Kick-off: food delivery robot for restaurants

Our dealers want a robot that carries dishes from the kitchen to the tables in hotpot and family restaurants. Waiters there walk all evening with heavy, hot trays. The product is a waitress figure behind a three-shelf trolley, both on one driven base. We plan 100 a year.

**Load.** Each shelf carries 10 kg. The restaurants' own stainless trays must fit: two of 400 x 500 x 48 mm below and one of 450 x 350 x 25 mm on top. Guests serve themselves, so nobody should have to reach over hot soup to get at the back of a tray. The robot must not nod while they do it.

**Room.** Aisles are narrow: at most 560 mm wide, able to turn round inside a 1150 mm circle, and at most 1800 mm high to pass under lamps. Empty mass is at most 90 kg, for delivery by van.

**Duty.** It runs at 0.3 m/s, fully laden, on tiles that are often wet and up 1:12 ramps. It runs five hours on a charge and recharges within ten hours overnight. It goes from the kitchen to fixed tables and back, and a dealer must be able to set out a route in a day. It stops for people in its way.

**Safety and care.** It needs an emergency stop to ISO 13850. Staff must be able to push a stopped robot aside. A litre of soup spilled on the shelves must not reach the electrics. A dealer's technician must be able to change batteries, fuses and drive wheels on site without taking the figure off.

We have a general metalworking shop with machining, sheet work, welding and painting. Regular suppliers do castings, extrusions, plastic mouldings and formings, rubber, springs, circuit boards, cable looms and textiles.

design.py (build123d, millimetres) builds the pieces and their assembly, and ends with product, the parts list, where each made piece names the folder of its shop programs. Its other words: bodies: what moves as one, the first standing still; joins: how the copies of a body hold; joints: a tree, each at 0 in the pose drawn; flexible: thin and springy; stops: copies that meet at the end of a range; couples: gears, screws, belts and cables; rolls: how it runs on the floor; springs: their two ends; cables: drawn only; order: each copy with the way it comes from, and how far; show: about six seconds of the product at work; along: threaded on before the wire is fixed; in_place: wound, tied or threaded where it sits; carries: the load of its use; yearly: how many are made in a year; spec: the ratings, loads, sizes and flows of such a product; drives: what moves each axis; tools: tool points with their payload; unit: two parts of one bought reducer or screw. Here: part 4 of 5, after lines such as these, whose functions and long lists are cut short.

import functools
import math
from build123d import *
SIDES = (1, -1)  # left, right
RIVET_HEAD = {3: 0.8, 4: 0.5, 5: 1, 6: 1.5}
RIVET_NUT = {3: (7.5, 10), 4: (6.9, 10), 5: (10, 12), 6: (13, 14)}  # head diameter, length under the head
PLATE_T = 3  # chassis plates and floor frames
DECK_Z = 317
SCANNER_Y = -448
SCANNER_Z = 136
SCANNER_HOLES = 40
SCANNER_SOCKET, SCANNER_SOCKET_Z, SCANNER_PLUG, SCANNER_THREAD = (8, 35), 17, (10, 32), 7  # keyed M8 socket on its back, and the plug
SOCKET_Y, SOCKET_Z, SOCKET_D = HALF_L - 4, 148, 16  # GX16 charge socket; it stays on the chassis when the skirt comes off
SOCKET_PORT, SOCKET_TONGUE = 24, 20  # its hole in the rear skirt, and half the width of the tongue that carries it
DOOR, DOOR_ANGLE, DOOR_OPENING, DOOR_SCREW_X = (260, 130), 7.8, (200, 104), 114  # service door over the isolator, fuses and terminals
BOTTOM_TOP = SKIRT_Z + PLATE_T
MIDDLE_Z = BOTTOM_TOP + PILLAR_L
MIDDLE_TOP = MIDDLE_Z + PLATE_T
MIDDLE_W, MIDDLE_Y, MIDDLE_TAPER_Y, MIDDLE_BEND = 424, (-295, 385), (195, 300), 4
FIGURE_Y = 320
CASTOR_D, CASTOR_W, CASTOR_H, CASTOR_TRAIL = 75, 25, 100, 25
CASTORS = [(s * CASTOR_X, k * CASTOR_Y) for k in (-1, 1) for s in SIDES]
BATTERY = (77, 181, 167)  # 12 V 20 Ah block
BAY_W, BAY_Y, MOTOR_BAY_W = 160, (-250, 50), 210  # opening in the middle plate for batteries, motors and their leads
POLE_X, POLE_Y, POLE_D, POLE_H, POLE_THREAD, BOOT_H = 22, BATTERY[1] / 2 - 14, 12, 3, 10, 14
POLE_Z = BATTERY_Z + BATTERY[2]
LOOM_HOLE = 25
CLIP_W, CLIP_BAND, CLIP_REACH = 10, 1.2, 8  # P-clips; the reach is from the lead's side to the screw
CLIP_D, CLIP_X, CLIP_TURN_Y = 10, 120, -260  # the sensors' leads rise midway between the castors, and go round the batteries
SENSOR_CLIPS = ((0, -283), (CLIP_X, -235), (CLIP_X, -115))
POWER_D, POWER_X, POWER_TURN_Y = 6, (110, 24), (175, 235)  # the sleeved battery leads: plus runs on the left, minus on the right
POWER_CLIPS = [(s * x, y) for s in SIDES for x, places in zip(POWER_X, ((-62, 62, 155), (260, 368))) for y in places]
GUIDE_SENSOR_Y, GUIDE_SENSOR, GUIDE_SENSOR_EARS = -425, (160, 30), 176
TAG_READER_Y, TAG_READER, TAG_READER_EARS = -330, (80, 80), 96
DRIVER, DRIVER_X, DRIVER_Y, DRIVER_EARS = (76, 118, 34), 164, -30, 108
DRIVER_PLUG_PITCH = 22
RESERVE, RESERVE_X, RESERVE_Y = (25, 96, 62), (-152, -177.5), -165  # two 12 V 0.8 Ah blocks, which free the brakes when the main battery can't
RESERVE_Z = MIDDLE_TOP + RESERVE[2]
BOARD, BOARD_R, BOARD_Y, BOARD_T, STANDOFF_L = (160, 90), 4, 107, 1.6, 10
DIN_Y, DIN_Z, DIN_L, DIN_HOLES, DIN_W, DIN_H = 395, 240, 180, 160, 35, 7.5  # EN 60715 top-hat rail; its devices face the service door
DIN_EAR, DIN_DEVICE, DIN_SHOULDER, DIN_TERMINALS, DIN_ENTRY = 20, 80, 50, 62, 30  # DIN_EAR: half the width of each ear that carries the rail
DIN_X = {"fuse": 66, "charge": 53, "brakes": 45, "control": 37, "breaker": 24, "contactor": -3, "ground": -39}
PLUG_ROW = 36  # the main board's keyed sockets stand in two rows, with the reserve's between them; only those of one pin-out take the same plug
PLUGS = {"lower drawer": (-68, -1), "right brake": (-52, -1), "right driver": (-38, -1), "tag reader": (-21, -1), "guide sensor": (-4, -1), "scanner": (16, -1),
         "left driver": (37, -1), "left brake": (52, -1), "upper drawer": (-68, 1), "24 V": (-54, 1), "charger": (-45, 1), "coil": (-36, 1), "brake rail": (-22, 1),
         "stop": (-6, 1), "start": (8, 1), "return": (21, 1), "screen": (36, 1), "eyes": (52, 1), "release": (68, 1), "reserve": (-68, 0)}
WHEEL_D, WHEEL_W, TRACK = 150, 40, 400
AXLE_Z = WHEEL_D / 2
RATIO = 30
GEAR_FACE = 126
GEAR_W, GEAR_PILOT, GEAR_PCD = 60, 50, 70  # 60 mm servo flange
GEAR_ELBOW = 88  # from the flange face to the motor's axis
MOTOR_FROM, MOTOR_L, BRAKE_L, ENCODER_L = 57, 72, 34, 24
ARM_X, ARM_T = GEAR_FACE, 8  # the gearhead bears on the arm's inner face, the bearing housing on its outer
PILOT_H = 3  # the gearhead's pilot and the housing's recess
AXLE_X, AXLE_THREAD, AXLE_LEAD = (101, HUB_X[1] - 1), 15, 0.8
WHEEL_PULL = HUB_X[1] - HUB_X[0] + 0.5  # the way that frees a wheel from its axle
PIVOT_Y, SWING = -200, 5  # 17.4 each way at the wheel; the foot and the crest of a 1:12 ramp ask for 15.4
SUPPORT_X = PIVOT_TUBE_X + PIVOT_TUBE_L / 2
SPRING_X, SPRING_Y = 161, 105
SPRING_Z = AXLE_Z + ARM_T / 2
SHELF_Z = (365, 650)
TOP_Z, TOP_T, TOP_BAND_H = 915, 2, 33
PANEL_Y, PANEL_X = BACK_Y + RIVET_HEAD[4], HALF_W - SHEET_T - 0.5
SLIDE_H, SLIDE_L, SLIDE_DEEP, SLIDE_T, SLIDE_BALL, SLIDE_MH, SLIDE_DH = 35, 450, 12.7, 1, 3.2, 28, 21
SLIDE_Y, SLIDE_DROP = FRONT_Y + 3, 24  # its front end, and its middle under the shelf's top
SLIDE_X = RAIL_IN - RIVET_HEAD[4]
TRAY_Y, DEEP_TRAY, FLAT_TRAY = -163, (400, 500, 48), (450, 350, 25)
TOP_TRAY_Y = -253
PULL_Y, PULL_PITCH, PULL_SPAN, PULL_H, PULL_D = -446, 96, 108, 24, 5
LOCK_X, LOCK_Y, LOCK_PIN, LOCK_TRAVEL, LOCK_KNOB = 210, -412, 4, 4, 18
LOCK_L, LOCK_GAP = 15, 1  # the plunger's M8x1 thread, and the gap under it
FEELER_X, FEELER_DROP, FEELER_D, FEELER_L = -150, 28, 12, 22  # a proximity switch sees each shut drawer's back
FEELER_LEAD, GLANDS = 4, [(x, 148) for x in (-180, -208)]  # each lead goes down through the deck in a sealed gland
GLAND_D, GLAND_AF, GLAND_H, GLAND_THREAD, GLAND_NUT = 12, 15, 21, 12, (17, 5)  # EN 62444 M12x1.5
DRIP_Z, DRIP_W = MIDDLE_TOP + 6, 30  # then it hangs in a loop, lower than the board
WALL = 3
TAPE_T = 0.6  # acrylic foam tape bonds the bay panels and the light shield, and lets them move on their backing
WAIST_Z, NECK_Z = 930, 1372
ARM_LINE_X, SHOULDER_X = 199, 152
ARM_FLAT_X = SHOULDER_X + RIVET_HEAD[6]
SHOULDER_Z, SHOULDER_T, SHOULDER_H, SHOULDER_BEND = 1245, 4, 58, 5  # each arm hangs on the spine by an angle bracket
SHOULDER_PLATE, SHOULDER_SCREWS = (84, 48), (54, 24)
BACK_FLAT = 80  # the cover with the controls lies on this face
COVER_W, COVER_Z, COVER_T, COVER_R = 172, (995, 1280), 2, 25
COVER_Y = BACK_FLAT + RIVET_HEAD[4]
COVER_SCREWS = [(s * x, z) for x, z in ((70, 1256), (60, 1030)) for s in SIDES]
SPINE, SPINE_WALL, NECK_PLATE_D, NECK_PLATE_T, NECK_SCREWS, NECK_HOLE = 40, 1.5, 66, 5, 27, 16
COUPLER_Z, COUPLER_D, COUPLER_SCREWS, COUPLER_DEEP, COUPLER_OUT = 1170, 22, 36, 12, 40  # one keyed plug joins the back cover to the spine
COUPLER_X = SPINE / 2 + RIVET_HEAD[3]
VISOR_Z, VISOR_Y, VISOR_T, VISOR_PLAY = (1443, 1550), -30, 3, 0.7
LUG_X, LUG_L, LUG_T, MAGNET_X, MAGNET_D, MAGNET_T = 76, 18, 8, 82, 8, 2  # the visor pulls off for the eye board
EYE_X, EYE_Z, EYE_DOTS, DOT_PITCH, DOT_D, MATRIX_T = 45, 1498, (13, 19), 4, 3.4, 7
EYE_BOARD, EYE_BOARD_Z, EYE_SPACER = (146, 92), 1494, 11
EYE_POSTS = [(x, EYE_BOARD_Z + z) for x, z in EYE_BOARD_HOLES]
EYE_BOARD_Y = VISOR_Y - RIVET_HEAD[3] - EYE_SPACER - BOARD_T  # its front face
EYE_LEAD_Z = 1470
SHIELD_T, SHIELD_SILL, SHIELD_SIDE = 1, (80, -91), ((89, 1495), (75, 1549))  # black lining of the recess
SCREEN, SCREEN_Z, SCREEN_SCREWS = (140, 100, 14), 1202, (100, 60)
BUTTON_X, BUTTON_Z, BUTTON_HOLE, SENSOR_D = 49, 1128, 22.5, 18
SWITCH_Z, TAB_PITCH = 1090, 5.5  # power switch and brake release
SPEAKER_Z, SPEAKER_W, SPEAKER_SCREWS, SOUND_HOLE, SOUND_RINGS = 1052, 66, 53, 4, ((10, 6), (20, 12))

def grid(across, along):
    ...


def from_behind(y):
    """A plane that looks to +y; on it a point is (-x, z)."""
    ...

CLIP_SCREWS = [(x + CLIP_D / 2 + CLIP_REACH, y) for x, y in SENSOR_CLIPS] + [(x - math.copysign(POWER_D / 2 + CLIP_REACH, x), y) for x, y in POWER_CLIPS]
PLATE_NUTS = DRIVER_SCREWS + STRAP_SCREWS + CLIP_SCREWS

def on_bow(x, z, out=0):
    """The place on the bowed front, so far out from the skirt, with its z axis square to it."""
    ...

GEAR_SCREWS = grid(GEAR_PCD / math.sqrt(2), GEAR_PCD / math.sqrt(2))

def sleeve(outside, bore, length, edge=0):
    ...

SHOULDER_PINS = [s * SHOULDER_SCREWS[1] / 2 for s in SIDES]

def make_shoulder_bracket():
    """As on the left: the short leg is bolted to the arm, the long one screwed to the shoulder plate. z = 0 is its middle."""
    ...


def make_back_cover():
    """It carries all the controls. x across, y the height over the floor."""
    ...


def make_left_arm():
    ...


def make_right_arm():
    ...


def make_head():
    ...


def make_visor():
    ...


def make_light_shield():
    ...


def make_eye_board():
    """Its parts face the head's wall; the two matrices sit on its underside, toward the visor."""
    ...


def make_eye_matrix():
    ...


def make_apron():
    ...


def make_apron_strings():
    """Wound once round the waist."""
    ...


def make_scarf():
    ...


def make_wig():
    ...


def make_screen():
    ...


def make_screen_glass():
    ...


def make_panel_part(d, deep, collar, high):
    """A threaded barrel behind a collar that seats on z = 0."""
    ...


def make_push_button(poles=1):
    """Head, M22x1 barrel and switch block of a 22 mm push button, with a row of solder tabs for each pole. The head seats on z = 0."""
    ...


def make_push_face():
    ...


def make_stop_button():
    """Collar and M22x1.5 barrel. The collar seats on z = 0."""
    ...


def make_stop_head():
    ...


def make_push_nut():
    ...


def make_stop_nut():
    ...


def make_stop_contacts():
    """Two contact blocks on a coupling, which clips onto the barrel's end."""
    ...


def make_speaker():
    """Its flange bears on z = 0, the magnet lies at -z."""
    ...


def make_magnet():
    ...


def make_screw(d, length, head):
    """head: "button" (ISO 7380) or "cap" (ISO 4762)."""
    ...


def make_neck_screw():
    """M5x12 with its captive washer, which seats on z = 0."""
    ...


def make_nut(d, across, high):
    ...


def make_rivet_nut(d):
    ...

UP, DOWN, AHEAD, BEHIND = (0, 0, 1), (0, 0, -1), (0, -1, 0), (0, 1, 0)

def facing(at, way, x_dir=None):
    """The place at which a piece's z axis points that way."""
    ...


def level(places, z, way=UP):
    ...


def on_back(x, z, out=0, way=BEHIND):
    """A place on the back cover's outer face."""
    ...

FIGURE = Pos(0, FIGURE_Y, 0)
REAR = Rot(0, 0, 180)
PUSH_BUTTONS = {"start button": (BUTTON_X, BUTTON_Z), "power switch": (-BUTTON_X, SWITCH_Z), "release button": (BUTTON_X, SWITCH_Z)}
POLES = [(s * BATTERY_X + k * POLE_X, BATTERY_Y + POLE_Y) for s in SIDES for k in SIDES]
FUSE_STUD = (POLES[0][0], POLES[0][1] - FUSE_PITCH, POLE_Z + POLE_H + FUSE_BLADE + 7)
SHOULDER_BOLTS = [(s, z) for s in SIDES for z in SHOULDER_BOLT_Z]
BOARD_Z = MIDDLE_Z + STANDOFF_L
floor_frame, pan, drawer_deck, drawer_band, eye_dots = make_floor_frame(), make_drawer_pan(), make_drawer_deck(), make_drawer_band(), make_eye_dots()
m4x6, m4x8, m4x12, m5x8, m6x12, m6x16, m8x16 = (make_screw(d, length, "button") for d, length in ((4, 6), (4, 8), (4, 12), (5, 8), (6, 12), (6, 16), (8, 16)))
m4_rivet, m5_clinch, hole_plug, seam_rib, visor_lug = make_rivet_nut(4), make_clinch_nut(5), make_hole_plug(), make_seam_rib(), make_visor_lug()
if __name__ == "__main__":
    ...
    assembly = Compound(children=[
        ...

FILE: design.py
        Pos(ARM_LINE_X, FIGURE_Y, 0) * make_left_arm(),  # Left arm-1
        Pos(-ARM_LINE_X, FIGURE_Y, 0) * make_right_arm(),  # Right arm-1
        *[facing((s * ARM_FLAT_X, FIGURE_Y, z), (-s, 0, 0)) * make_rivet_nut(6) for s, z in SHOULDER_BOLTS],  # Shoulder nut
        *[facing((0, FIGURE_Y, SHOULDER_Z), (0, 0, s), (s, 0, 0)) * make_shoulder_bracket() for s in SIDES],  # Shoulder bracket
        *[facing((s * (SHOULDER_X - SHOULDER_T), FIGURE_Y, z), (-s, 0, 0)) * make_screw(6, 20, "cap") for s, z in SHOULDER_BOLTS],  # Shoulder bolt
        *[facing((s * SHOULDER_SCREWS[0] / 2, FIGURE_Y + SPINE / 2 + 2 * SHOULDER_T, SHOULDER_Z + z), BEHIND) * make_screw(5, 10, "cap")
          for s in SIDES for z in SHOULDER_PINS],  # Shoulder screw
        FIGURE * make_head(),  # Head-1
        *[FIGURE * place * make_neck_screw() for place in level(grid(NECK_SCREWS, NECK_SCREWS), NECK_Z + WALL)],  # Neck screw
        *[facing((x, FIGURE_Y + VISOR_Y, z), AHEAD) * make_rivet_nut(3) for x, z in EYE_POSTS],  # Eye nut
        *[facing((x, FIGURE_Y + VISOR_Y - RIVET_HEAD[3], z), AHEAD) * sleeve(6, 3.2, EYE_SPACER) for x, z in EYE_POSTS],  # Eye spacer
        *[facing((x, FIGURE_Y + EYE_BOARD_Y, z), AHEAD) * make_screw(3, 25, "cap") for x, z in EYE_POSTS],  # Eye screw
        facing((0, FIGURE_Y + EYE_BOARD_Y, EYE_BOARD_Z), BEHIND, (-1, 0, 0)) * make_eye_board(),  # Eye board-1
        *[facing((s * EYE_X, FIGURE_Y + EYE_BOARD_Y, EYE_Z), AHEAD) * make_eye_matrix() for s in SIDES],  # Eye matrix
        *[facing((s * EYE_X, FIGURE_Y + EYE_BOARD_Y, EYE_Z), AHEAD) * eye_dots for s in SIDES],  # Eye dots
        FIGURE * Pos(0, -TAPE_T) * make_light_shield(),  # Light shield-1
        FIGURE * make_visor(),  # Visor-1
        *[facing((0, FIGURE_Y, EYE_Z - s * LUG_T / 2), (0, 0, s), (s, 0, 0)) * visor_lug for s in SIDES],  # Visor lug
        *[facing((s * MAGNET_X, FIGURE_Y + VISOR_Y - TAPE_T - SHIELD_T - k * MAGNET_T, EYE_Z), AHEAD) * make_magnet() for k in (0, 1) for s in SIDES],  # Magnet
        from_behind(FIGURE_Y + COVER_Y).location * make_back_cover(),  # Back cover-1
        *[facing((x, FIGURE_Y + BACK_FLAT, z), BEHIND) * m4_rivet for x, z in COVER_SCREWS],  # Cover nut
        *[on_back(x, z) * m4x12 for x, z in COVER_SCREWS],  # Cover screw
        on_back(0, SCREEN_Z) * make_screen(),  # Touch screen-1
        on_back(0, SCREEN_Z) * make_screen_glass(),  # Screen glass-1
        *[on_back(x, SCREEN_Z + z, -COVER_T, AHEAD) * m4x8 for x, z in grid(*SCREEN_SCREWS)],  # Screen screw
        on_back(-BUTTON_X, BUTTON_Z) * make_stop_button(),  # Stop button-1
        on_back(-BUTTON_X, BUTTON_Z) * make_stop_head(),  # Stop button head-1
        on_back(-BUTTON_X, BUTTON_Z) * make_stop_nut(),  # Stop button nut-1
        on_back(-BUTTON_X, BUTTON_Z) * make_stop_contacts(),  # Stop contacts-1
        on_back(*PUSH_BUTTONS["start button"]) * make_push_button(),  # Start button-1
        on_back(*PUSH_BUTTONS["start button"]) * make_push_face(),  # Start button face-1
        on_back(*PUSH_BUTTONS["start button"]) * make_push_nut(),  # Start button nut-1
        on_back(*PUSH_BUTTONS["power switch"]) * make_push_button(),  # Power switch-1
        on_back(*PUSH_BUTTONS["power switch"]) * make_push_face(),  # Power switch face-1
        on_back(*PUSH_BUTTONS["power switch"]) * make_push_nut(),  # Power switch nut-1
        on_back(*PUSH_BUTTONS["release button"]) * make_push_button(poles=2),  # Release button-1
        on_back(*PUSH_BUTTONS["release button"]) * make_push_face(),  # Release button face-1
        on_back(*PUSH_BUTTONS["release button"]) * make_push_nut(),  # Release button nut-1
        on_back(0, BUTTON_Z) * make_panel_part(SENSOR_D, 26, 23, 4),  # Return sensor-1
        on_back(0, BUTTON_Z, -COVER_T, AHEAD) * make_nut(SENSOR_D, 22, 4),  # Return sensor nut-1
        on_back(0, SPEAKER_Z, -COVER_T) * make_speaker(),  # Speaker-1
        *[on_back(x, SPEAKER_Z + z) * make_screw(3, 10, "button") for x, z in grid(SPEAKER_SCREWS, SPEAKER_SCREWS)],  # Speaker screw
        *[on_back(x, SPEAKER_Z + z, -COVER_T - 2, AHEAD) * make_nut(3, 5.5, 4) for x, z in grid(SPEAKER_SCREWS, SPEAKER_SCREWS)],  # Speaker nut
        FIGURE * make_apron(),  # Apron-1
        FIGURE * make_apron_strings(),  # Apron strings-1
        FIGURE * make_scarf(),  # Scarf-1
        FIGURE * make_wig(),  # Wig-1
    ])


# ---------------------------------------------------------------- product

def n(name, *numbers):
    """Names of copies: n("Pin", 1, 3) is Pin-1 to Pin-3."""
    return [f"{name}-{k}" for k in range(numbers[0], numbers[-1] + 1)]


def nth(name, each, k):
    """The copies of unit k, where every unit has so many."""
    return n(name, each * (k - 1) + 1, each * k)


def put(copies, way=None, travel=40):
    step = {"put": [copies] if isinstance(copies, str) else copies}
    return step | {"from": list(way), "travel": travel} if way else step


def group(name, *steps):
    return {"group": name, "steps": list(steps)}


def joined(copies, to, how):
    return [[copy, to, how] for copy in copies]


def made(material, finish, *names, **more):
    return {name: {"folder": name.lower().replace(" ", "_"), "material": material, "finish": finish, **more} for name in names}


def unit(name, material, finish, grams, *threads):
    return {"bought": name, "material": material, "finish": finish, "grams": grams} | ({"threads": list(threads)} if threads else {})


def thread(male, d, pitch, start, end):
    return {"male": male, "d": d, "pitch": pitch, "from": list(start), "to": list(end)}


def standard(name, *pieces):
    return {piece: {"bought": name} for piece in pieces}

def rivet_nut(d, pitch, grams, kind="flat head, sheet 2-4"):
    """Drawn before it is set"""
    end = -RIVET_NUT[d][1]
    return unit(f"blind rivet nut M{d}, {kind}, steel", "zinc steel", "zinc steel", grams, thread(False, d, pitch, (0, 0, end + d + 0.5), (0, 0, end)))


def push_button(piece, name):
    return {piece: unit(name, "stainless steel 304", "stainless steel", 28.8, thread(True, 22, 1, (0, 0, 0), (0, 0, -16))),
            f"{piece} face": unit(name, "stainless steel 304", "stainless steel", 4.8),
            f"{piece} nut": unit(name, "brass", "nickel", 5, thread(False, 22, 1, (0, 0, -COVER_T), (0, 0, -COVER_T - 3)))}


def lead(d, colour, *points, first="frame"):
    """A cable along straight runs, with bends of a little over three diameters' radius. first: the body that holds its start."""
    path = [Vector(*p) for p in points]
    ways = [(b - a).normalized() for a, b in zip(path, path[1:])]
    stations = [(path[0], ways[0])]
    for p, before, after in zip(path[1:], ways, ways[1:]):
        back = 3.3 * d * math.tan(math.radians(before.get_angle(after)) / 2)
        stations += [(p - before * back, before), (p + after * back, after)]
    stations.append((path[-1], ways[-1]))
    return {"d": d, "finish": f"{colour} rubber",
            "through": [[first if k == 0 else "frame", [round(v, 2) for v in p], [round(v, 3) for v in way]] for k, (p, way) in enumerate(stations)]}


def arch(d, colour, start, end, z):
    return lead(d, colour, start, (*start[:2], z), (*end[:2], z), end)


def plug(name):
    x, row = PLUGS[name]
    return x, BOARD_Y + row * PLUG_ROW, BOARD_Z + BOARD_T


def terminal(device, x, row):
    """A wire entry: row 1 at the device's top, -1 at its bottom."""
    return DIN_X[device] + x, DIN_Y + DIN_ENTRY, DIN_Z + row * DIN_DEVICE / 2


def jumper(d, start, end, reach):
    """Between two entries of one row."""
    return arch(d, "red", start, end, start[2] + math.copysign(reach, start[2] - DIN_Z))


def over_the_rail(d, colour, start, x, z, end):
    """From a top entry across to the lane x, forward under the deck, and down."""
    return lead(d, colour, start, (*start[:2], z), (x, DIN_Y, z), (x, end[1] + 60, z), (*end[:2], z), end)


def under_the_rail(d, colour, start, y, z, end):
    """From a bottom entry forward between the spine's pillars to y, up to z, across and down."""
    low = start[2] - 3.5 * d
    return lead(d, colour, start, (*start[:2], low), (start[0], y, low), (start[0], y, z), (*end[:2], z), end)


def driver_plug(side, k, across=0):
    return side * (DRIVER_X - DRIVER[0] / 2 + 2.5), DRIVER_Y + (k - 1.5) * DRIVER_PLUG_PITCH + across, MIDDLE_TOP + 23


def pole(k):
    return *POLES[k], POLE_Z + POLE_H + 3


def battery_lead(side, colour, start, end):
    """Down beside its battery, through the clips on the middle plate, and up into a bottom entry."""
    (outer, inner), y, z, top = POWER_X, FUSE_STUD[1], MIDDLE_TOP + CLIP_BAND + POWER_D / 2, POLE_Z + 45
    return lead(POWER_D, colour, start, (*start[:2], top), (side * outer, y, top), (side * outer, y, z), (side * outer, POWER_TURN_Y[0], z),
                (side * inner, POWER_TURN_Y[1], z), (side * inner, MIDDLE_Y[1], z), (*end[:2], z), end)


def motor_leads(side, name):
    """Each of the three leaves its outlet in a loop, so that the arm can swing."""
    x = GEAR_FACE - GEAR_ELBOW + GEAR_W / 2 + 8
    power, hold, count = (AXLE_Z + MOTOR_FROM + z - 12 for z in (MOTOR_L, MOTOR_L + BRAKE_L, MOTOR_L + BRAKE_L + ENCODER_L))
    a, b, c, arm = driver_plug(side, 1), driver_plug(side, 2), plug(f"{name} brake"), f"{name} arm"
    return [lead(6, "orange", (side * x, 0, power), (side * (x + 26), 0, power), (side * (x + 26), 0, 245), (*a[:2], 245), a, first=arm),
            lead(4, "grey", (side * x, 0, count), (side * (x + 24), 0, count), (side * (x + 24), 0, 290), (*b[:2], 290), b, first=arm),
            lead(3, "black", (side * x, 0, hold), (side * (x + 16), 0, hold), (side * (x + 16), c[1], hold), (*c[:2], hold), c, first=arm)]


def sensor_lead(name, k, *points):
    """Up between the castors and through the three clips, without slack, as lead k of three. points: y and z, from its start to where it rises."""
    u, z = 2.6 * math.sin(k * math.tau / 3), MIDDLE_TOP + CLIP_BAND + CLIP_D / 2 + 2.6 * math.cos(k * math.tau / 3)
    end, x, y, top = plug(name), CLIP_X + u, BAY_Y[1] - 6 * k, 256 + 6 * k
    return lead(4.5, "black", *[(u, *p) for p in points], (u, points[-1][0], z), (u, CLIP_TURN_Y - u, z), (x, CLIP_TURN_Y - u, z), (x, y, z), (x, y, top), (*end[:2], top), end)


def up_the_spine(d, start, z, x, y, *rest):
    """At height z to the deck's grommet, and up through it at x, y from its middle."""
    return lead(d, "black", start, (*start[:2], z), (x, FIGURE_Y - 70, z), (x, FIGURE_Y + y, z), *rest)


def way_of(k):
    """Where lead k of eight lies in the deck's grommet and in the control socket."""
    return 6.8 * math.sin(k * math.tau / 8), 6.8 * math.cos(k * math.tau / 8)


def to_socket(d, k, start=None):
    """Lead k from the base to the control socket; without a start, from the control fuse."""
    (u, y), z, top = way_of(k), 262 + 4 * k if start else 290, terminal("control", 0, 1)
    rest = (u - 9.8, FIGURE_Y + y, COUPLER_Z - u), (COUPLER_X - COUPLER_DEEP, FIGURE_Y + y, COUPLER_Z - u)
    if start:
        return up_the_spine(d, start, z, u, y, *rest)
    return lead(d, "red", top, (*top[:2], z), (u, top[1] - 30, z), (u, FIGURE_Y + y, z), *rest)


def to_control(d, k, lane, y, x, z, deep):
    """Lead k from the control plug to a control, rising at lane and y. It hangs in a loop, so that the cover can be held aside while it is plugged."""
    (u, v), out, low = way_of(k), COUPLER_X + COUPLER_OUT + 20 + 4 * k, COVER_Z[0] - 4 * k
    across = [(lane, FIGURE_Y + y, z)] if lane != x else []
    return lead(d, "black", (COUPLER_X + COUPLER_OUT, FIGURE_Y + v, COUPLER_Z - u), (out, FIGURE_Y + v, COUPLER_Z - u), (out, FIGURE_Y + y, low),
                (lane, FIGURE_Y + y, low), *across, (x, FIGURE_Y + y, z), (x, FIGURE_Y + COVER_Y + COVER_T - deep, z))


def drawer_lead(name, k):
    """Down through its gland, round a drip loop, and up again before it turns to the board."""
    start, (x, y), end = (FEELER_X, PANEL_Y + FEELER_L, SHELF_Z[k] - FEELER_DROP), GLANDS[k], plug(f"{name} drawer")
    behind, over, top = start[1] + 15, DECK_Z + 50 * (k + 1), 222 + 8 * k
    return lead(FEELER_LEAD, "black", start, (FEELER_X, behind, start[2]), (FEELER_X, behind, over), (x, y, over), (x, y, DRIP_Z), (x, y - DRIP_W, DRIP_Z),
                (x, y - DRIP_W, top), (*end[:2], top), end)


def reserve_lead():
    """Two cores, over the right servo driver to the middle of the board. One starts at the outer block's free pole; that short piece isn't drawn."""
    x, y, z, end = RESERVE_X[0], RESERVE_Y + 35, RESERVE_Z + 13, plug("reserve")
    return lead(3, "black", (x, y, RESERVE_Z), (x, y, z), (x, end[1], z), (*end[:2], z), end)


def pilot_lead():
    """Two cores from the charge socket, up beside its tongue, and forward between the battery leads."""
    x, y, low, z, lane, top, end = -SOCKET_TONGUE - 13, DIN_Y + 10, SOCKET_Z - 4.5, MIDDLE_TOP + 17, -15, 220, plug("charger")
    return lead(3, "grey", (0, SOCKET_Y - 14, low), (0, y, low), (x, y, low), (x, y, z), (lane, MIDDLE_Y[1], z), (lane, 200, z), (lane, 200, top), (*end[:2], top), end)


def runner(name, on, side, shelf, after):
    """One stage of a drawer slide."""
    return {"name": name, "type": "slide", "on": on, "moves": name, "at": [side * (SLIDE_X - SLIDE_DEEP / 2), SLIDE_Y, shelf - SLIDE_DROP], "axis": list(AHEAD),
            "range": [0, SLIDE_L / 2], "after": after}


def pulled(name, travel):
    return {f"{name} {stage}": travel / 2 for stage in ("left runner", "right runner", "drawer")}


def drive_order(k, side):
    """The axle's housing comes from outside, so that a gearmotor is changed with the arm in place."""
    out, inward = (side, 0, 0), (-side, 0, 0)
    near, far = ([f"Bearing inner ring-{i}", f"Bearing outer ring-{i}"] for i in (2 * k - 1, 2 * k))
    motor = [f"{name}-{k}" for name in ("Gearhead", "Gearhead output", "Motor rotor", "Motor stator", "Motor brake", "Motor encoder")]
    return [group(f"axle {k}", put(f"Axle-{k}"), put(near, out, 90), put(f"Bearing spacer-{k}", out, 80), put(far, out, 60), put(f"Wheel key-{k}", DOWN, 60)),
            group(f"hub {k}", put(f"Bearing housing-{k}"), put(f"@axle {k}", inward, 100), put(f"Bearing circlip-{k}", inward), put(f"Gearhead key-{k}", DOWN, 60)),
            group(f"drive {k}", put(f"Arm plate-{k}"), put(f"Pivot tube-{k}", out, 20), put(f"Spring tab-{k}", out), put(f"Pivot bush-{2 * k - 1}", inward),
                  put(f"Pivot bush-{2 * k}", out), put(motor, inward, PILOT_H + 0.5), put(f"@hub {k}", out, ARM_X + ARM_T + 0.5 - AXLE_X[0]), put(nth("Gearhead screw", 4, k), out, 90))]


def wheel_order(k, side):
    """Up through its well and onto the axle, as when a tyre is changed."""
    return [{"put": [f"Wheel hub-{k}", f"Tyre-{k}"], "path": [[side * WHEEL_PULL, 0, 0], [0, 0, -WHEEL_D]]},
            *({"put": [f"Wheel {piece}-{k}"], "path": [[side * 37, 0, 0], [0, 0, WHEEL_D]]} for piece in ("washer", "screw"))]


def door_way(side, out):
    """Square to the rear skirt at a door screw."""
    return [round(out * v, 4) for v in (REAR * on_bow(side * DOOR_SCREW_X, 0)).z_axis.direction]


def drawer_order(k):
    """Slides 2k - 1 and 2k carry drawer k."""
    steps = [put(f"Drawer pan-{k}"), put(f"Drawer deck-{k}", UP), put(f"Drawer band-{k}", AHEAD, 100), put(f"Lock block-{k}", DOWN, 50)]
    for i, side in zip((2 * k - 1, 2 * k), SIDES):
        steps += [put(nth("Drawer nut", 3, i), (-side, 0, 0), 10), put(f"Slide shim-{i}", (side, 0, 0), 70), put(f"Slide drawer rail-{i}", (side, 0, 0), 70),
                  put(nth("Drawer screw", 3, i), (side, 0, 0))]
    return group(f"drawer {k}", *steps, put(f"Pull-{k}", UP), put(nth("Pull screw", 2, k), DOWN, 60))


def slide_order(i, side):
    return [put(nth("Slide nut", 3, i), (-side, 0, 0)), put([f"Slide cabinet rail-{i}", f"Slide middle rail-{i}"], (-side, 0, 0)), put(nth("Slide screw", 3, i), (-side, 0, 0))]


RED, YELLOW, WHITE, GREY, GREEN = "#c8210f paint", "#f2b705 paint", "#f4f4f0 paint", "dark grey paint", "#0f3423 fabric"
BIB_APRON = "waiter's bib apron with pocket and strings, polyester cotton"
SERVO = "brushless servo motor 24 V 100 W 3000 rpm with spring brake, 1000-line encoder and right-angle planetary gearbox 30:1, 60 mm flange, hollow shaft 12"
CASTOR = "low swivel castor, 100 high, grey polyurethane wheel 75 x 25 with thread guards, plate 77 x 67, 75 kg"
WHEEL = "drive wheel 150 x 40, polyurethane on aluminium, keyed bore 15"
SLIDE = "ball-bearing drawer slide 35 x 450, full extension, 25 kg"
LOCK = "index plunger M8x1, pin 4, travel 4, no rest position"
SCANNER = "laser scanner with brushless mirror motor, 12 V 3 W, 4 m, 10 Hz, three NPN area outputs"
EYE = "LED dot matrix 13 x 19, 4 mm pitch, red, 5 V, serial input"
TOUCH = "touch screen 5 inch 12 V 4 W, RS-232, with voice amplifier"
STOP = "emergency stop button 22 mm, 40 mm head, twist release, 2 NC"
SOCKET = "keyed charge socket GX16, front mounting, 4 female contacts, 5 A, with nut"
POLE_FUSE = "battery-pole fuse holder with cover and MIDI fuse 30 A, 32 V, breaks 2000 A"
GLAND = "cable gland M12 x 1.5, IP68, for 3 to 6.5 mm, long thread, with sealing washer and lock nut"
RETURN = "photoelectric sensor M18, diffuse, 12 V, NPN"
FEELER = "inductive proximity switch M12, short, 4 mm on all metals, 12 V, NPN"
COUPLER = "keyed round connector, 19 poles 5 A, socket with two-hole flange and cable plug"
NAMED = (("left", 1, 1), ("right", 2, -1))
RAIL_DEVICES = ["Fuse holder-1", "Circuit breaker-1", *n("Fuse terminal", 1, 3), "Contactor-1", "Ground block-1"]
DRAWERS = (("lower", 1), ("upper", 2))
CORNERS = ("front left", "front right", "rear left", "rear right")

product = {
    "name": "Restaurant waiter robot with a three-shelf trolley",
    "yearly": 100,
    "pieces": {
        **made("mild steel S235", GREY, "Bottom plate", "Castor bridge", "Battery tray", "Pivot support", "Arm plate", "Pivot tube", "Spring tab", "Ballast"),
        **made("mild steel S235", "zinc steel", "Battery strap", "Scanner bracket", "Wheel washer"),
        **made("aluminium 6061-T6", "aluminium", "Pillar", "Bearing housing"),
        **made("aluminium 5052-H32", "aluminium", "Middle plate", "Battery lid", "Slide shim", "Shoulder bracket"),
        **made("aluminium 5052-H32", WHITE, "Back cover"),
        **made("aluminium 6063-T6", YELLOW, "Drain tube"),
        **made("aluminium 5052-H32", YELLOW, "Deck", "Deck rim", "Lower front skirt", "Upper front skirt", "Rear skirt", "Service door", "Slot floor", "Slot wall", "Slot roof"),
        **made("steel C45", "steel", "Axle"),
        **made("stainless steel 303", "stainless steel", "Pivot pin", "Bearing spacer", "Spring guide"),
        **made("spring steel", "blackened steel", "Spring"),
        **made("rubber NR", "black rubber", "Bump stop", "Droop stop"),
        **made("foam", "black rubber", "Strap pad", "Lid gasket"),
        **made("aluminium 5052-H32", RED, "Floor frame", "Rail cap", "Strike cap", "Top shelf", "Top band", "Hood", "Back panel", "Drawer pan", "Drawer deck", "Drawer band", "Lock block"),
        **made("aluminium 6063-T6", RED, "Left rail", "Right rail", "Lower front post", "Lower rear post", "Upper front post", "Upper rear post", "Hood cleat"),
        **made("acrylic", "black plastic", "Bay panel"),
        **made("stainless steel 304", "stainless steel", "Spine foot", "Spine tube", "Neck plate", "Shoulder plate", "Lock catch"),
        **made("PA6", WHITE, "Torso", "Left arm", "Right arm", "Head"),
        **made("PA6", "black plastic", "Skid"),
        **made("ABS", WHITE, "Dress front", "Dress back"),
        **made("ABS", "white plastic", "Hem ring", "Hem flange", "Seam rib", "Waist plate", "Waist spigot"),
        **made("acrylic", "smoked clear", "Visor"),
        **made("ABS", "black plastic", "Light shield", "Visor lug"),
        **made("FR4", "green plastic", "Main board"),
        **made("FR4", "black plastic", "Eye board"),

        "Castor plate": unit(CASTOR, "zinc steel", "zinc steel", 153),
        "Castor fork": unit(CASTOR, "zinc steel", "zinc steel", 194),
        "Castor wheel": unit(CASTOR, "rubber", "grey", 87),
        "Wheel hub": unit(WHEEL, "aluminium", "aluminium", 400),
        "Tyre": unit(WHEEL, "rubber", "black rubber", 240),
        "Gearhead": unit(SERVO, "aluminium", "aluminium", 1050, *[thread(False, 5, 0.8, (u, v, 0), (u, v, -12)) for u, v in GEAR_SCREWS]),
        "Gearhead output": unit(SERVO, "steel", "steel", 300),
        "Motor rotor": unit(SERVO, "steel", "steel", 230),
        "Motor stator": unit(SERVO, "steel", "black paint", 560),
        "Motor brake": unit(SERVO, "steel", "dark grey paint", 300),
        "Motor encoder": unit(SERVO, "PA6", "black plastic", 60),
        "Pivot bush": unit("oiled bronze collar bush, bore 10, 16 outside, 10 long, collar 22 x 3", "sintered bronze", "bronze", 12),
        "Bearing circlip": unit("bore circlip DIN 472 35 x 1.5", "spring steel", "blackened steel", 4) | {"flexible": True},
        "Gearhead key": unit("parallel key DIN6885 A 4 x 4 x 20", "steel C45", "steel", 2.4),
        "Wheel key": unit("parallel key DIN6885 A 5 x 5 x 18", "steel C45", "steel", 3.3),
        **{f"{name} grommet": unit(f"open push-in grommet, hole {hole}, panel {panel}", "rubber", "black rubber", hole / 10)
           for name, hole, panel in (("Deck", LOOM_HOLE, PLATE_T), ("Neck", NECK_HOLE, NECK_PLATE_T))},
        "Cable gland": unit(GLAND, "PA6", "black plastic", 4, thread(True, GLAND_D, 1.5, (0, 0, 0), (0, 0, -GLAND_THREAD))),
        "Cable gland nut": unit(GLAND, "PA6", "black plastic", 1, thread(False, GLAND_D, 1.5, (0, 0, 0), (0, 0, GLAND_NUT[1]))),
        "Slide cabinet rail": unit(SLIDE, "zinc steel", "zinc steel", 166),
        "Slide middle rail": unit(SLIDE, "zinc steel", "zinc steel", 158),
        "Slide drawer rail": unit(SLIDE, "zinc steel", "zinc steel", 126),
        "Deep tray": unit("serving tray 400 x 500 x 48, stainless 304, 0.6", "stainless steel 304", "stainless steel", 1300),
        "Top tray": unit("serving tray 450 x 350 x 25, stainless 304, 0.6", "stainless steel 304", "stainless steel", 900),
        "Pull": unit("bow handle, 96 mm centres, M4", "zinc", "chrome", 24, *[thread(False, 4, 0.7, (s * PULL_PITCH / 2, 0, 0), (s * PULL_PITCH / 2, 0, 5)) for s in SIDES]),
        "Drawer lock": unit(LOCK, "zinc steel", "zinc steel", 6, thread(True, 8, 1, (0, 0, -1), (0, 0, -LOCK_L))),
        "Drawer lock pin": unit(LOCK, "steel", "blackened steel", 6),
        "Hole plug": unit("hole plug 20 mm, flat head 24, panel 0.8 to 3.2", "PA6", "black plastic", 1.3),
        "Cable clip": unit("nylon P-clip 10 mm, 10 wide, M4, black", "PA6", "black plastic", 0.85),
        "Power clip": unit("nylon P-clip 6 mm, 10 wide, M4, black", "PA6", "black plastic", 0.65),
        "Battery": unit("sealed lead-acid battery 12 V 20 Ah, 181 x 77 x 167", "ABS", "black plastic", 5700,
                        *[thread(False, 5, 0.8, *[(s * POLE_X, POLE_Y, BATTERY[2] + POLE_H - deep) for deep in (0, POLE_THREAD)]) for s in SIDES]),
        "Reserve battery": unit("sealed lead-acid battery 12 V 0.8 Ah, 96 x 25 x 62", "ABS", "black plastic", 350),
        "Pole fuse": unit(POLE_FUSE, "PA6", "black plastic", 16),
        "Pole fuse cover": unit(POLE_FUSE, "PA6", "red plastic", 6),
        "Terminal boot": unit("insulating boot for a 12 mm battery pole", "rubber", "black rubber", 2),
        "Servo driver": unit("brushless servo driver 24 V, 8 A, 20 A peak, RS-485", "aluminium", "black paint", 260),
        "DIN rail": unit("top-hat rail EN 60715 35 x 7.5 x 180", "zinc steel", "zinc steel", 61),
        "Fuse holder": unit("rail fuse holder with 10 x 38 fuse 20 A", "PA6", "white plastic", 60),
        "Circuit breaker": unit("DC circuit breaker, 1 pole, 20 A, the service isolator", "PA6", "white plastic", 110),
        "Fuse terminal": unit("rail fuse terminal with 5 x 20 fuse: 4 A for charging and control, 1 A for the brakes", "PA6", "black plastic", 18),
        "Contactor": unit("rail contactor, 3 poles 25 A, coil 24 V DC 2 W", "PA6", "grey plastic", 200),
        "Ground block": unit("rail distribution terminal block 8 x 4 mm2, 32 A", "PA6", "blue plastic", 80),
        "Guide sensor": unit("magnetic tape guide sensor, 16 points, 12 V 1 W, RS-485, for flush mounting in steel", "aluminium", "black paint", 170),
        "Tag reader": unit("floor RFID tag reader 12 V 1 W, RS-485, for flush mounting in steel", "ABS", "black plastic", 130),
        "Scanner window": unit(SCANNER, "PC", "black plastic", 20),
        "Scanner": unit(SCANNER, "PC", "black plastic", 115, *[thread(False, 3, 0.5, (s * SCANNER_HOLES / 2, 0, 0), (s * SCANNER_HOLES / 2, 0, 7)) for s in SIDES],
                        thread(True, 8, 1, *[(0, SCANNER_SOCKET[1] - deep, SCANNER_SOCKET_Z) for deep in (0, SCANNER_THREAD + 2)])),
        "Scanner plug": unit("keyed M8 cable plug, 5 poles, straight, with coupling nut", "PA6", "black plastic", 8, thread(False, 8, 1, (0, 0, -SCANNER_THREAD), (0, 0, 0))),
        "Scanner mirror": unit(SCANNER, "PC", "chrome", 25),
        "Charge socket": unit(SOCKET, "zinc", "nickel", 12, thread(True, SOCKET_D, 1, (0, 0, 0), (0, 0, -14))),
        "Charge socket nut": unit(SOCKET, "brass", "nickel", 2, thread(False, SOCKET_D, 1, (0, 0, 0), (0, 0, 3))),
        "Eye matrix": unit(EYE, "PC", "black plastic", 22),
        "Eye dots": unit(EYE, "PC", "#ff2a10 plastic", 3),
        "Touch screen": unit(TOUCH, "ABS", "black plastic", 220, *[thread(False, 4, 0.7, (x, y, 0), (x, y, 9)) for x, y in grid(*SCREEN_SCREWS)]),
        "Screen glass": unit(TOUCH, "glass", "#1b2a8c plastic", 20),
        "Stop button": unit(STOP, "PA6", "yellow plastic", 14, thread(True, 22, 1.5, (0, 0, -0.5), (0, 0, -13))),
        "Stop contacts": unit(STOP, "PA6", "grey plastic", 28),
        "Stop button head": unit(STOP, "PA6", "red plastic", 14),
        "Stop button nut": unit(STOP, "PA6", "grey plastic", 4, thread(False, 22, 1.5, (0, 0, -COVER_T), (0, 0, -COVER_T - 6))),
        **push_button("Start button", "panel push button 22 mm, momentary, flush, 5 A, lit 24 V"),
        **push_button("Power switch", "panel push button 22 mm, latching, flush, 5 A"),
        **push_button("Release button", "panel push button 22 mm, momentary, flush, 2 poles, 5 A"),
        "Control socket": unit(COUPLER, "zinc", "nickel", 22),
        "Control plug": unit(COUPLER, "zinc", "nickel", 38),
        "Drawer sensor": unit(FEELER, "brass", "nickel", 16, thread(True, FEELER_D, 1, (0, 0, 0), (0, 0, -FEELER_L))),
        "Drawer sensor nut": unit(FEELER, "brass", "nickel", 4, thread(False, FEELER_D, 1, (0, 0, 0), (0, 0, 4))),
        "Return sensor": unit(RETURN, "ABS", "black plastic", 20, thread(True, SENSOR_D, 1, (0, 0, 0), (0, 0, -26))),
        "Return sensor nut": unit(RETURN, "ABS", "black plastic", 2, thread(False, SENSOR_D, 1, (0, 0, 0), (0, 0, 4))),
        "Speaker": unit("voice loudspeaker 8 ohm 5 W, square frame 66", "zinc steel", "black paint", 138),
        "Apron": unit(BIB_APRON, "fabric", GREEN, 180),
        "Apron strings": unit(BIB_APRON, "fabric", GREEN, 10),
        "Scarf": unit("neck scarf 500 x 500, polyester", "fabric", "#f59a1b fabric", 20),
        "Wig": unit("bob wig, synthetic fibre on an elastic cap", "fabric", "#26110e fabric", 140),
        "Eye spacer": unit("nylon spacer sleeve 6 x 3.2 x 11", "PA6", "black plastic", 0.3),
        "Shoulder nut": rivet_nut(6, 1, 4.3), "Eye nut": rivet_nut(3, 0.5, 1.1), "Socket nut": rivet_nut(3, 0.5, 1.1, "flat head, sheet 1-2.5"),
        **dict.fromkeys(("Slide nut", "Panel nut", "Catch nut", "Cover nut"), rivet_nut(4, 0.7, 1.1, "reduced head, sheet 2-4")),
        "Neck screw": unit("socket screw M5 x 12 with captive washer, ISO 10644", "zinc steel", "zinc steel", 3.6, thread(True, 5, 0.8, (0, 0, 0), (0, 0, -11))),
        "Door screw": unit("knurled thumb screw M4 x 8, with collar, head 16 x 9.5", "zinc steel", "zinc steel", 8, thread(True, 4, 0.7, (0, 0, 0), (0, 0, -8))),

        **standard("BEARING 6202", "Bearing inner ring", "Bearing outer ring"), **standard("DIN6799 8", "Pin clip"),
        **standard("ISO7380 M3x10", "Speaker screw"), **standard("ISO7380 M3x12", "Socket screw"), **standard("ISO10511 M3", "Speaker nut"), **standard("STANDOFF M3x10", "Board standoff"),
        **standard("ISO4762 M3x6", "Scanner screw", "Board screw"), **standard("ISO4762 M3x25", "Eye screw"), **standard("MAGNET 8x2", "Magnet"),
        **standard("ISO7380 M4x6", "Bracket screw", "Pull screw"), **standard("ISO7380 M4x12", "Slide screw", "Panel screw", "Catch screw", "Cover screw"),
        **standard("ISO7380 M4x8", "Plate screw", "DIN screw", "Sensor screw", "Clip screw", "Hood screw", "Drawer screw", "Screen screw"), **standard("ISO7380 M4x10", "Lid screw"),
        **standard("CLINCH M4", "Lid nut", "Plate nut", "DIN nut", "Door nut", "Sensor nut", "Bracket nut", "Hood nut", "Drawer nut"),
        **standard("CLINCH M5", "Skirt nut", "Hem nut"), **standard("CLINCH M6", "Deck nut", "Skid nut"),
        **standard("ISO7380 M5x8", "Skirt screw", "Pole screw"), **standard("ISO7380 M5x10", "Hem screw"),
        **standard("ISO4762 M5x10", "Shoulder screw"), **standard("ISO4762 M5x25", "Gearhead screw"),
        **standard("ISO7380 M6x12", "Guide screw", "Upper rail bolt"), **standard("ISO7380 M6x16", "Lower rail bolt", "Skid screw"), **standard("DIN1587 M6", "Rail nut"),
        **standard("ISO4762 M6x16", "Wheel screw"), **standard("ISO4762 M6x20", "Shoulder bolt"),
        **standard("ISO7380 M8x16", "Pillar screw", "Ballast screw"), **standard("ROD M8x35", "Pillar stud"), **standard("ISO4762 M8x25", "Spine screw"),
        **standard("ISO4762 M8x20", "Castor bolt"), **standard("ISO7040 M8", "Castor nut"),
    },
    "bodies": {
        "frame": ["Bottom plate-1"],
        **{f"{name} arm": [f"{piece}-{k}" for piece in ("Arm plate", "Pivot tube", "Spring tab", "Bearing housing", "Bearing circlip", "Gearhead", "Motor stator", "Motor brake", "Motor encoder")]
           + nth("Pivot bush", 2, k) + nth("Bearing outer ring", 2, k) + nth("Gearhead screw", 4, k) for name, k, _ in NAMED},
        **{f"{name} wheel": [f"{piece}-{k}" for piece in ("Axle", "Bearing spacer", "Gearhead key", "Wheel key", "Wheel hub", "Tyre", "Wheel washer", "Wheel screw", "Gearhead output")]
           + nth("Bearing inner ring", 2, k) for name, k, _ in NAMED},
        **{f"{name} rotor": [f"Motor rotor-{k}"] for name, k, _ in NAMED},
        **{f"{name} fork": [f"Castor fork-{k}"] for k, name in enumerate(CORNERS, 1)},
        **{f"{name} castor wheel": [f"Castor wheel-{k}"] for k, name in enumerate(CORNERS, 1)},
        "scanner mirror": ["Scanner mirror-1"],
        "stop button": ["Stop button head-1"], "start button": ["Start button face-1"], "power switch": ["Power switch face-1"], "release button": ["Release button face-1"],
        **{f"{name} {side} runner": [f"Slide middle rail-{2 * k - 2 + i}"] for name, k in DRAWERS for side, i, _ in NAMED},
        **{f"{name} drawer": [f"{piece}-{k}" for piece in ("Drawer pan", "Drawer deck", "Drawer band", "Pull", "Lock block", "Drawer lock", "Deep tray")]
           + nth("Slide drawer rail", 2, k) + nth("Slide shim", 2, k) + nth("Drawer screw", 6, k) + nth("Drawer nut", 6, k) + nth("Pull screw", 2, k) for name, k in DRAWERS},
        **{f"{name} lock": [f"Drawer lock pin-{k}"] for name, k in DRAWERS},
    },
    # All welds are TIG, stitched on sheet. Each screw and stud that has no lock nut goes in with thread locker, which isn't listed
    "joins": [
        *joined(n("Sensor nut", 1, 4) + n("Skirt nut", 9, 16) + n("Skid nut", 1, 8), "Bottom plate-1", "press"), *joined(n("Bracket nut", 1, 2), "Scanner bracket-1", "press"),
        *joined(n("Castor bridge", 1, 4) + n("Pivot support", 1, 2) + ["Battery tray-1"], "Bottom plate-1", "weld"),
        *joined(n("Plate nut", 1, len(PLATE_NUTS)) + n("DIN nut", 1, 2) + n("Board standoff", 1, 6), "Middle plate-1", "press"),
        *joined(n("Lid nut", 1, 8) + n("Deck nut", 1, 6) + n("Hem nut", 1, 4) + n("Skirt nut", 1, 8), "Deck-1", "press"),
        *joined(n("Drain tube", 1, 3), "Deck-1", "weld"), ["Deck rim-1", "Deck-1", "glue"],
        *joined(n("Reserve battery", 1, 2), "Middle plate-1", "glue"),  # with acrylic foam tape, which isn't drawn
        *joined(n("Door nut", 1, 2), "Rear skirt-1", "press"),
        *joined(["Slot floor-1", "Upper front skirt-1"], "Lower front skirt-1", "weld"), ["Slot roof-1", "Upper front skirt-1", "weld"],
        *joined(["Slot floor-1", "Slot roof-1"], "Slot wall-1", "weld"),
        *joined(RAIL_DEVICES, "DIN rail-1", "snap"), ["Pole fuse cover-1", "Pole fuse-1", "snap"],
        ["Strap pad-1", "Battery strap-1", "glue"], ["Terminal boot-1", "Battery-1", "press"], *joined(n("Terminal boot", 2, 3), "Battery-2", "press"),
        *[join for k in (1, 2) for join in (
            *joined([f"Pivot tube-{k}", f"Spring tab-{k}"], f"Arm plate-{k}", "weld"), *joined(nth("Pivot bush", 2, k), f"Pivot tube-{k}", "press"),
            *joined(nth("Bearing inner ring", 2, k), f"Axle-{k}", "press"), *joined([f"Bump stop-{k}", f"Droop stop-{k}"], f"Spring guide-{k}", "press"),
            *joined([f"Drawer pan-{k}", f"Drawer band-{k}"], f"Drawer deck-{k}", "weld"), [f"Drawer pan-{k}", f"Drawer band-{k}", "weld"],
            *joined(nth("Drawer nut", 6, k), f"Drawer pan-{k}", "press"),
            [f"Lock block-{k}", f"Drawer deck-{k}", "weld"], [f"Lock block-{k}", f"Drawer band-{k}", "weld"], *joined(nth("Catch nut", 2, k), f"Strike cap-{k}", "crimp"),
            *joined(nth("Hood nut", 2, k), f"Hood cleat-{k}", "press"),
            [f"Magnet-{k}", "Light shield-1", "glue"], [f"Magnet-{k + 2}", f"Visor lug-{k}", "glue"], [f"Visor lug-{k}", "Visor-1", "glue"], [f"Magnet-{k}", f"Magnet-{k + 2}", "magnet"],
            [f"Deep tray-{k}", f"Drawer pan-{k}", "rests"], [f"Bay panel-{k}", "Back panel-1", "glue"], [f"Hood cleat-{k}", "Top shelf-1", "weld"],
            [f"Strike cap-{k}", f"Left rail-{k}", "weld"], [f"Rail cap-{k}", f"Right rail-{k}", "weld"],
            [f"Eye matrix-{k}", "Eye board-1", "solder"],
            [f"Eye dots-{k}", f"Eye matrix-{k}", "glue"])],  # the lit dots are cast in epoxy in the bought matrix
        *[join for i, rail in enumerate(("Left rail-1", "Right rail-1", "Left rail-2", "Right rail-2"), 1)
          for join in (*joined(nth("Slide nut", 3, i), rail, "crimp"), *joined(nth("Hole plug", 3, i), rail, "snap"))],
        *[join for k, side in ((1, "Left"), (2, "Right")) for join in (
            *joined(["Floor frame-1", f"Lower front post-{k}", f"Lower rear post-{k}"], f"{side} rail-1", "weld"),
            *joined([f"Lower front post-{k}", f"Lower rear post-{k}"], "Floor frame-2", "weld"),
            *joined([f"Upper front post-{k}", f"Upper rear post-{k}"], f"{side} rail-2", "weld"),
            *joined([f"Upper front post-{k}", f"Upper rear post-{k}"], "Top shelf-1", "weld"),
            *joined([f"Panel nut-{k}", f"Panel nut-{k + 2}"], f"Lower rear post-{k}", "crimp"), *joined([f"Panel nut-{k + 4}", f"Panel nut-{k + 6}"], f"Upper rear post-{k}", "crimp"),
            *joined(nth("Shoulder nut", 2, k), f"{side} arm-1", "crimp"))],
        ["Top band-1", "Top shelf-1", "weld"], ["Top tray-1", "Top shelf-1", "rests"],
        *joined(["Spine foot-1", "Neck plate-1", "Shoulder plate-1"], "Spine tube-1", "weld"), *joined(n("Socket nut", 1, 2), "Spine tube-1", "crimp"),
        *[join for half in ("Dress front-1", "Dress back-1") for join in joined(["Hem ring-1", "Waist plate-1", *n("Seam rib", 1, 2)], half, "glue")],  # the two seams are filled before painting
        ["Waist spigot-1", "Waist plate-1", "glue"], ["Hem flange-1", "Hem ring-1", "glue"], *joined(n("Cover nut", 1, 4), "Torso-1", "crimp"),
        *joined(n("Eye nut", 1, 3), "Head-1", "crimp"), ["Light shield-1", "Head-1", "glue"],
        ["Apron strings-1", "Dress back-1", "tie"], ["Apron strings-1", "Apron-1", "sew"],
        ["Scarf-1", "Apron-1", "rests"],  # it is knotted round the neck
        ["Wig-1", "Head-1", "rests"],  # its elastic cap grips the head
    ],
    "joints": [
        *[joint for name, k, s in NAMED for joint in (
            {"name": f"{name} suspension", "type": "hinge", "on": "frame", "moves": f"{name} arm", "at": [s * SUPPORT_X, PIVOT_Y, AXLE_Z], "axis": [1, 0, 0], "range": [-SWING, SWING]},
            {"name": f"{name} wheel", "type": "hinge", "on": f"{name} arm", "moves": f"{name} wheel", "at": [s * TRACK / 2, 0, AXLE_Z], "axis": [1, 0, 0]},
            {"name": f"{name} rotor", "type": "hinge", "on": f"{name} arm", "moves": f"{name} rotor", "at": [s * (GEAR_FACE - GEAR_ELBOW), 0, AXLE_Z + MOTOR_FROM], "axis": [0, 0, 1]})],
        *[joint for name, (x, y) in zip(CORNERS, CASTORS) for joint in (
            {"name": f"{name} swivel", "type": "hinge", "on": "frame", "moves": f"{name} fork", "at": [x, y, CASTOR_H], "axis": [0, 0, 1]},
            {"name": f"{name} castor", "type": "hinge", "on": f"{name} fork", "moves": f"{name} castor wheel", "at": [x, y + CASTOR_TRAIL, CASTOR_D / 2], "axis": [1, 0, 0]})],
        {"name": "scan", "type": "hinge", "on": "frame", "moves": "scanner mirror", "at": [0, SCANNER_Y, SCANNER_Z], "axis": [0, 0, 1]},
        *[{"name": name, "type": "slide", "on": "frame", "moves": name, "at": [x, FIGURE_Y + COVER_Y + COVER_T, z], "axis": list(AHEAD), "range": [0, travel]}
          for name, x, z, travel in (("stop button", -BUTTON_X, BUTTON_Z, 5), *((name, *at, 3) for name, at in PUSH_BUTTONS.items()))],
        *[joint for (name, k), z in zip(DRAWERS, SHELF_Z) for joint in (
            runner(f"{name} left runner", "frame", 1, z, {f"{name} lock": LOCK_TRAVEL}),
            runner(f"{name} right runner", "frame", -1, z, {f"{name} lock": LOCK_TRAVEL, f"{name} left runner": SLIDE_L / 2}),
            runner(f"{name} drawer", f"{name} left runner", 1, z, {f"{name} lock": LOCK_TRAVEL}),
            {"name": f"{name} lock", "type": "slide", "on": f"{name} drawer", "moves": f"{name} lock", "at": [LOCK_X, LOCK_Y, z], "axis": [0, 0, 1], "range": [0, LOCK_TRAVEL]})],
    ],
    "stops": [{"joint": f"{name} suspension", "at": way * SWING, "between": [f"Spring tab-{k}", f"{stop}-{k}"]} for name, k, _ in NAMED for way, stop in ((1, "Bump stop"), (-1, "Droop stop"))],
    "springs": [{"copy": f"Spring-{k}", "from": [f"{name} arm", [s * SPRING_X, SPRING_Y, SPRING_Z]], "to": ["frame", [s * SPRING_X, SPRING_Y, MIDDLE_Z]]} for name, k, s in NAMED],
    "couples": [{"follows": f"{name} rotor", "drive": f"{name} wheel", "ratio": s * RATIO, "between": [f"Motor rotor-{k}", f"Gearhead output-{k}"], "unit": True} for name, k, s in NAMED],
    # 100 W at 3000 rpm is 0.32 N m; through 30:1 at 80% that is 7.6 N m at 100 rpm, or 0.78 m/s. It serves at 0.3 m/s.
    # Loaded to 120 kg, on a 1:12 ramp and gaining 0.5 m/s a second, each wheel needs 7.3 N m.
    "drives": [*[{"joint": f"{name} wheel", "by": [f"Motor stator-{k}", f"Motor rotor-{k}"], "rated": 7.5, "peak": 19, "speed": 600, "brake": True} for name, k, _ in NAMED],
               {"joint": "scan", "by": ["Scanner-1", "Scanner mirror-1"], "rated": 0.002, "peak": 0.005, "speed": 3600}],
    "rolls": {"along": [0, -1, 0], "wheels": [[f"{name} wheel", f"Tyre-{k}"] for name, k, _ in NAMED] + [[f"{name} castor", f"Castor wheel-{k}"] for k, name in enumerate(CORNERS, 1)]},
    "tools": [{"on": tray, "at": [0, y, z], "payload_kg": 10} for tray, y, z in (("Deep tray-1", TRAY_Y, SHELF_Z[0]), ("Deep tray-2", TRAY_Y, SHELF_Z[1]), ("Top tray-1", TOP_TRAY_Y, TOP_Z))],

    "carries": [{"on": [tray], "newtons": 100} for tray in ("Deep tray-1", "Deep tray-2", "Top tray-1")],  # 10 kg of dishes on each tray's floor
    # Rails
    #   24 V battery: two 12 V 20 Ah blocks in series, with a 30 A fuse on the plus pole; 4 mm2, sleeved and clipped, as far as the rail.
    #                 Then the breaker that isolates everything but the reserve, and a 20 A fuse; 2.5 mm2.
    #                 Contacts 1 and 2 of the GX16 socket charge it at 3 A through a 4 A fuse and the breaker.
    #   24 V control: through a 4 A fuse and the power switch to the main board, 0.7 A; 0.75 mm2.
    #   24 V drive:   one pole of the contactor for each driver, 5 A at rated and 13 A at peak torque.
    #                 The coil is fed from the control rail through the stop button, so both it and the power switch cut the drives.
    #   24 V brakes:  a 1 A fuse, then the contactor's third pole; 0.3 A for each brake. No driver shares it, so a coasting motor can't feed it.
    #   24 V reserve: two 12 V 0.8 Ah blocks in series, with a resettable 1 A fuse in the lead at the pole. They are charged from the brakes' fuse
    #                 through a resistor on the main board, and diodes there let them feed nothing but the brakes, through the release button.
    #   12 V:         step-down converter on the main board, 3 A, behind a 2 A fuse; 1.2 A to scanner, guide sensor, tag reader, screen, three small sensors and eye board.
    #   5 V:          a regulator on each board; 0.1 A in the base, 0.5 A for the eyes.
    # Loads and inputs
    #   Motors and encoders: orange and grey leads to their servo drivers, which the main board commands on RS-485.
    #   Brakes: a MOSFET each on the main board. They close when the contactor drops, whatever the controller does.
    #   Release button: while it is held, one pole bridges the contactor's brake pole and the other both MOSFETs. The robot can then be pushed,
    #                   with the stop pressed, the power switch off or the controller dead, and from the reserve with the isolator off or the battery dead.
    #   Stop button: one NC contact in the coil's circuit, the other to an input; the start button resets.
    #   Charger: its plug bridges contacts 3 and 4. That grounds the gate of the coil's MOSFET, so the drives are dead and the brakes shut,
    #            whatever the controller does; an input tells the controller why.
    #   Drawer sensors: an input each; the robot drives only while both see their drawer.
    #   Scanner: three area outputs to inputs. Guide sensor, tag reader and eye board: RS-485. Screen: RS-232; it drives the speaker.
    #   Control socket: 1-2 power switch, 3-6 release button, 7-10 stop button, 11-14 screen, 15-16 start button, 17-18 return sensor,
    #                   each in the order of its socket on the main board; 19 is the ground that the start button and the return sensor share.
    "cables": [
        arch(4, "red", pole(1), pole(2), 232),
        battery_lead(1, "red", FUSE_STUD, terminal("breaker", 0, -1)),
        battery_lead(-1, "black", pole(3), terminal("ground", 13.5, -1)),
        arch(2.5, "red", *[(x, RESERVE_Y - 35, RESERVE_Z) for x in RESERVE_X], RESERVE_Z + 14),
        reserve_lead(),
        jumper(4, terminal("breaker", 0, 1), terminal("fuse", 0, 1), 19),
        jumper(4, terminal("breaker", 0, 1), terminal("charge", 0, 1), 14),
        jumper(4, terminal("fuse", 0, -1), terminal("control", 0, -1), 14),
        jumper(4, terminal("fuse", 0, -1), terminal("contactor", 13.5, -1), 21),
        jumper(4, terminal("contactor", 13.5, -1), terminal("brakes", 0, -1), 17),
        jumper(4, terminal("contactor", 13.5, -1), terminal("contactor", -13.5, -1), 17),
        jumper(2.5, terminal("brakes", 0, 1), terminal("contactor", 4.5, 1), 9),
        under_the_rail(2.5, "red", terminal("contactor", 4.5, -1), 175, 214, plug("brake rail")),
        over_the_rail(2.5, "red", terminal("brakes", 0, 1), 72, 290, plug("brake rail")),
        under_the_rail(2.5, "grey", terminal("contactor", -4.5, -1), 185, 208, plug("coil")),
        over_the_rail(2.5, "grey", terminal("contactor", -4.5, 1), -26, 294, plug("coil")),
        over_the_rail(2.5, "black", terminal("ground", 13.5, 1), -70, 289, plug("24 V")),
        *[lead(2.5, colour, start, (*start[:2], SOCKET_Z), (x, start[1], SOCKET_Z), (x, SOCKET_Y - 14, SOCKET_Z))
          for colour, x, start in (("red", 3, terminal("charge", 0, -1)), ("black", -3, terminal("ground", 4.5, -1)))],
        pilot_lead(),
        *[cable for name, k, s in NAMED for cable in (
            over_the_rail(4, "red", terminal("contactor", 13.5 * s, 1), driver_plug(s, 0)[0] - 10 * s, 309, driver_plug(s, 0, -4)),
            over_the_rail(4, "black", terminal("ground", 4.5 * s, 1), driver_plug(s, 0)[0] - 4 * s, 304, driver_plug(s, 0, 4)),
            arch(4, "grey", plug(f"{name} driver"), driver_plug(s, 3), 236), *motor_leads(s, name))],
        # The scanner is unplugged through the battery hatch before the front skirt comes off
        sensor_lead("scanner", 0, *[(SCANNER_Y + SCANNER_SOCKET[1] - SCANNER_THREAD + SCANNER_PLUG[1] + y, SCANNER_Z + SCANNER_SOCKET_Z) for y in (0, 18)]),
        sensor_lead("guide sensor", 1, (GUIDE_SENSOR_Y, BOTTOM_TOP + 19), (GUIDE_SENSOR_Y, 90), (TAG_READER_Y - 20, 90)),
        sensor_lead("tag reader", 2, (TAG_READER_Y, BOTTOM_TOP + 19)),
        *[drawer_lead(name, k - 1) for name, k in DRAWERS],
        *[to_socket(d, k, plug(name)) for d, k, name in ((4, 0, "screen"), (3.5, 1, "release"), (3, 3, "start"), (3, 5, "return"), (2.5, 6, "24 V"), (3.5, 7, "stop"))], to_socket(2.5, 2),
        to_control(4, 0, 30, 38, 0, SCREEN_Z, 12), to_control(3.5, 1, BUTTON_X, 28, BUTTON_X, SWITCH_Z, 37), to_control(3, 3, BUTTON_X + 22, 33, BUTTON_X, BUTTON_Z, 37),
        to_control(3, 5, 0, 32, 0, BUTTON_Z, 26), to_control(3.5, 7, -BUTTON_X - 26, 23, -BUTTON_X, BUTTON_Z, 47),
        *[to_control(2.5, k, s * TAB_PITCH - BUTTON_X, 23, s * TAB_PITCH - BUTTON_X, SWITCH_Z, 37) for k, s in ((2, 1), (6, -1))],
        # The loop in the head lets the eye board be plugged before it is screwed on
        up_the_spine(4, plug("eyes"), 278, *way_of(4), (0, FIGURE_Y - 14, COUPLER_Z), (0, FIGURE_Y, 1320), (0, FIGURE_Y, 1420), (0, FIGURE_Y + 60, 1440),
                     (0, FIGURE_Y + 60, 1530), (0, FIGURE_Y + 10, 1530), (0, FIGURE_Y + 10, EYE_LEAD_Z), (0, FIGURE_Y + EYE_BOARD_Y + BOARD_T, EYE_LEAD_Z)),
        *[lead(1.6, colour, (s * 6, FIGURE_Y + COVER_Y + COVER_T - 12, SCREEN_Z), (s * 6, FIGURE_Y + 52, SCREEN_Z), (s * 24, FIGURE_Y + 52, SCREEN_Z - 50),
               (s * 24, FIGURE_Y + 52, SPEAKER_Z + 35), (s * 15, FIGURE_Y + 52, SPEAKER_Z + 17)) for colour, s in (("red", 1), ("black", -1))],
    ],
    "order": [
        put("Bottom plate-1"), put(n("Castor bridge", 1, 4) + n("Pivot support", 1, 2) + ["Battery tray-1"], UP), put(n("Sensor nut", 1, 4), DOWN),
        put(n("Skirt nut", 9, 10) + n("Skirt nut", 13, 14), (-1, 0, 0), 10), put(n("Skirt nut", 11, 12) + n("Skirt nut", 15, 16), (1, 0, 0), 10),
        *[put([f"Castor plate-{k}", f"Castor fork-{k}", f"Castor wheel-{k}"], DOWN, 90) for k in range(1, 5)],
        put(n("Castor bolt", 1, 16), DOWN, 22), put(n("Castor nut", 1, 16), UP),
        put(n("Skid nut", 1, 8), UP), put(n("Skid", 1, 4), DOWN), put(n("Skid screw", 1, 8), DOWN),
        put(["Guide sensor-1", "Tag reader-1"], UP), put(n("Sensor screw", 1, 4), UP),
        put(n("Spring guide", 1, 2), UP), put(n("Guide screw", 1, 2), DOWN), put(n("Droop stop", 1, 2), UP, 150),
        *[step for _, k, s in NAMED for step in (*drive_order(k, s), put(f"@drive {k}", UP, 280), put(f"Pivot pin-{k}", (s, 0, 0), 92), put(nth("Pin clip", 2, k), UP), *wheel_order(k, s))],
        put(n("Bump stop", 1, 2), UP, 90), put(n("Spring", 1, 2), UP, 110),
        put("Ballast-1", UP), put(n("Ballast screw", 1, 4), DOWN),
        put(n("Pillar", 1, 8), UP), put(n("Pillar screw", 1, 8), DOWN), put(n("Pillar stud", 1, 8), UP),
        group("middle plate", put("Middle plate-1"), put(n("Plate nut", 1, len(PLATE_NUTS)), DOWN), put(n("DIN nut", 1, 2), AHEAD), put(n("Board standoff", 1, 6), DOWN),
              put("Charge socket-1", BEHIND), put("Charge socket nut-1", AHEAD)),
        put("@middle plate", UP, 120), put(n("Guide screw", 3, 4), UP), put(n("Pillar", 9, 16), UP),
        put(n("Servo driver", 1, 2) + ["Main board-1"], UP), put(n("Plate screw", 1, 4) + n("Board screw", 1, 6), UP), put("DIN rail-1", BEHIND), put(n("DIN screw", 1, 2), BEHIND),
        *(put(device, BEHIND) for device in RAIL_DEVICES), put(n("Cable clip", 1, len(SENSOR_CLIPS)) + n("Power clip", 1, len(POWER_CLIPS)), UP),
        put(n("Clip screw", 1, len(CLIP_SCREWS)), UP),
        put(n("Reserve battery", 1, 2), UP), put("Battery-1", UP, 180), put("Battery-2", UP, 180), group("strap", put("Battery strap-1"), put("Strap pad-1", DOWN)), put("@strap", UP), put(n("Plate screw", 5, 6), UP),
        put("Pole fuse-1", UP), put(n("Pole screw", 1, 4), UP), put(["Pole fuse cover-1", *n("Terminal boot", 1, 3)], UP),
        group("deck", put("Deck-1"), put(n("Drain tube", 1, 3), DOWN), put(n("Lid nut", 1, 8) + n("Deck nut", 1, 6) + n("Hem nut", 1, 4), DOWN),
              put(n("Skirt nut", 1, 2) + n("Skirt nut", 5, 6), (-1, 0, 0)),
              put(n("Skirt nut", 3, 4) + n("Skirt nut", 7, 8), (1, 0, 0)), put(["Deck grommet-1", *n("Cable gland", 1, 2)], UP), put(n("Cable gland nut", 1, 2), DOWN)),
        put("@deck", UP, 300), put(n("Pillar screw", 9, 12), UP),
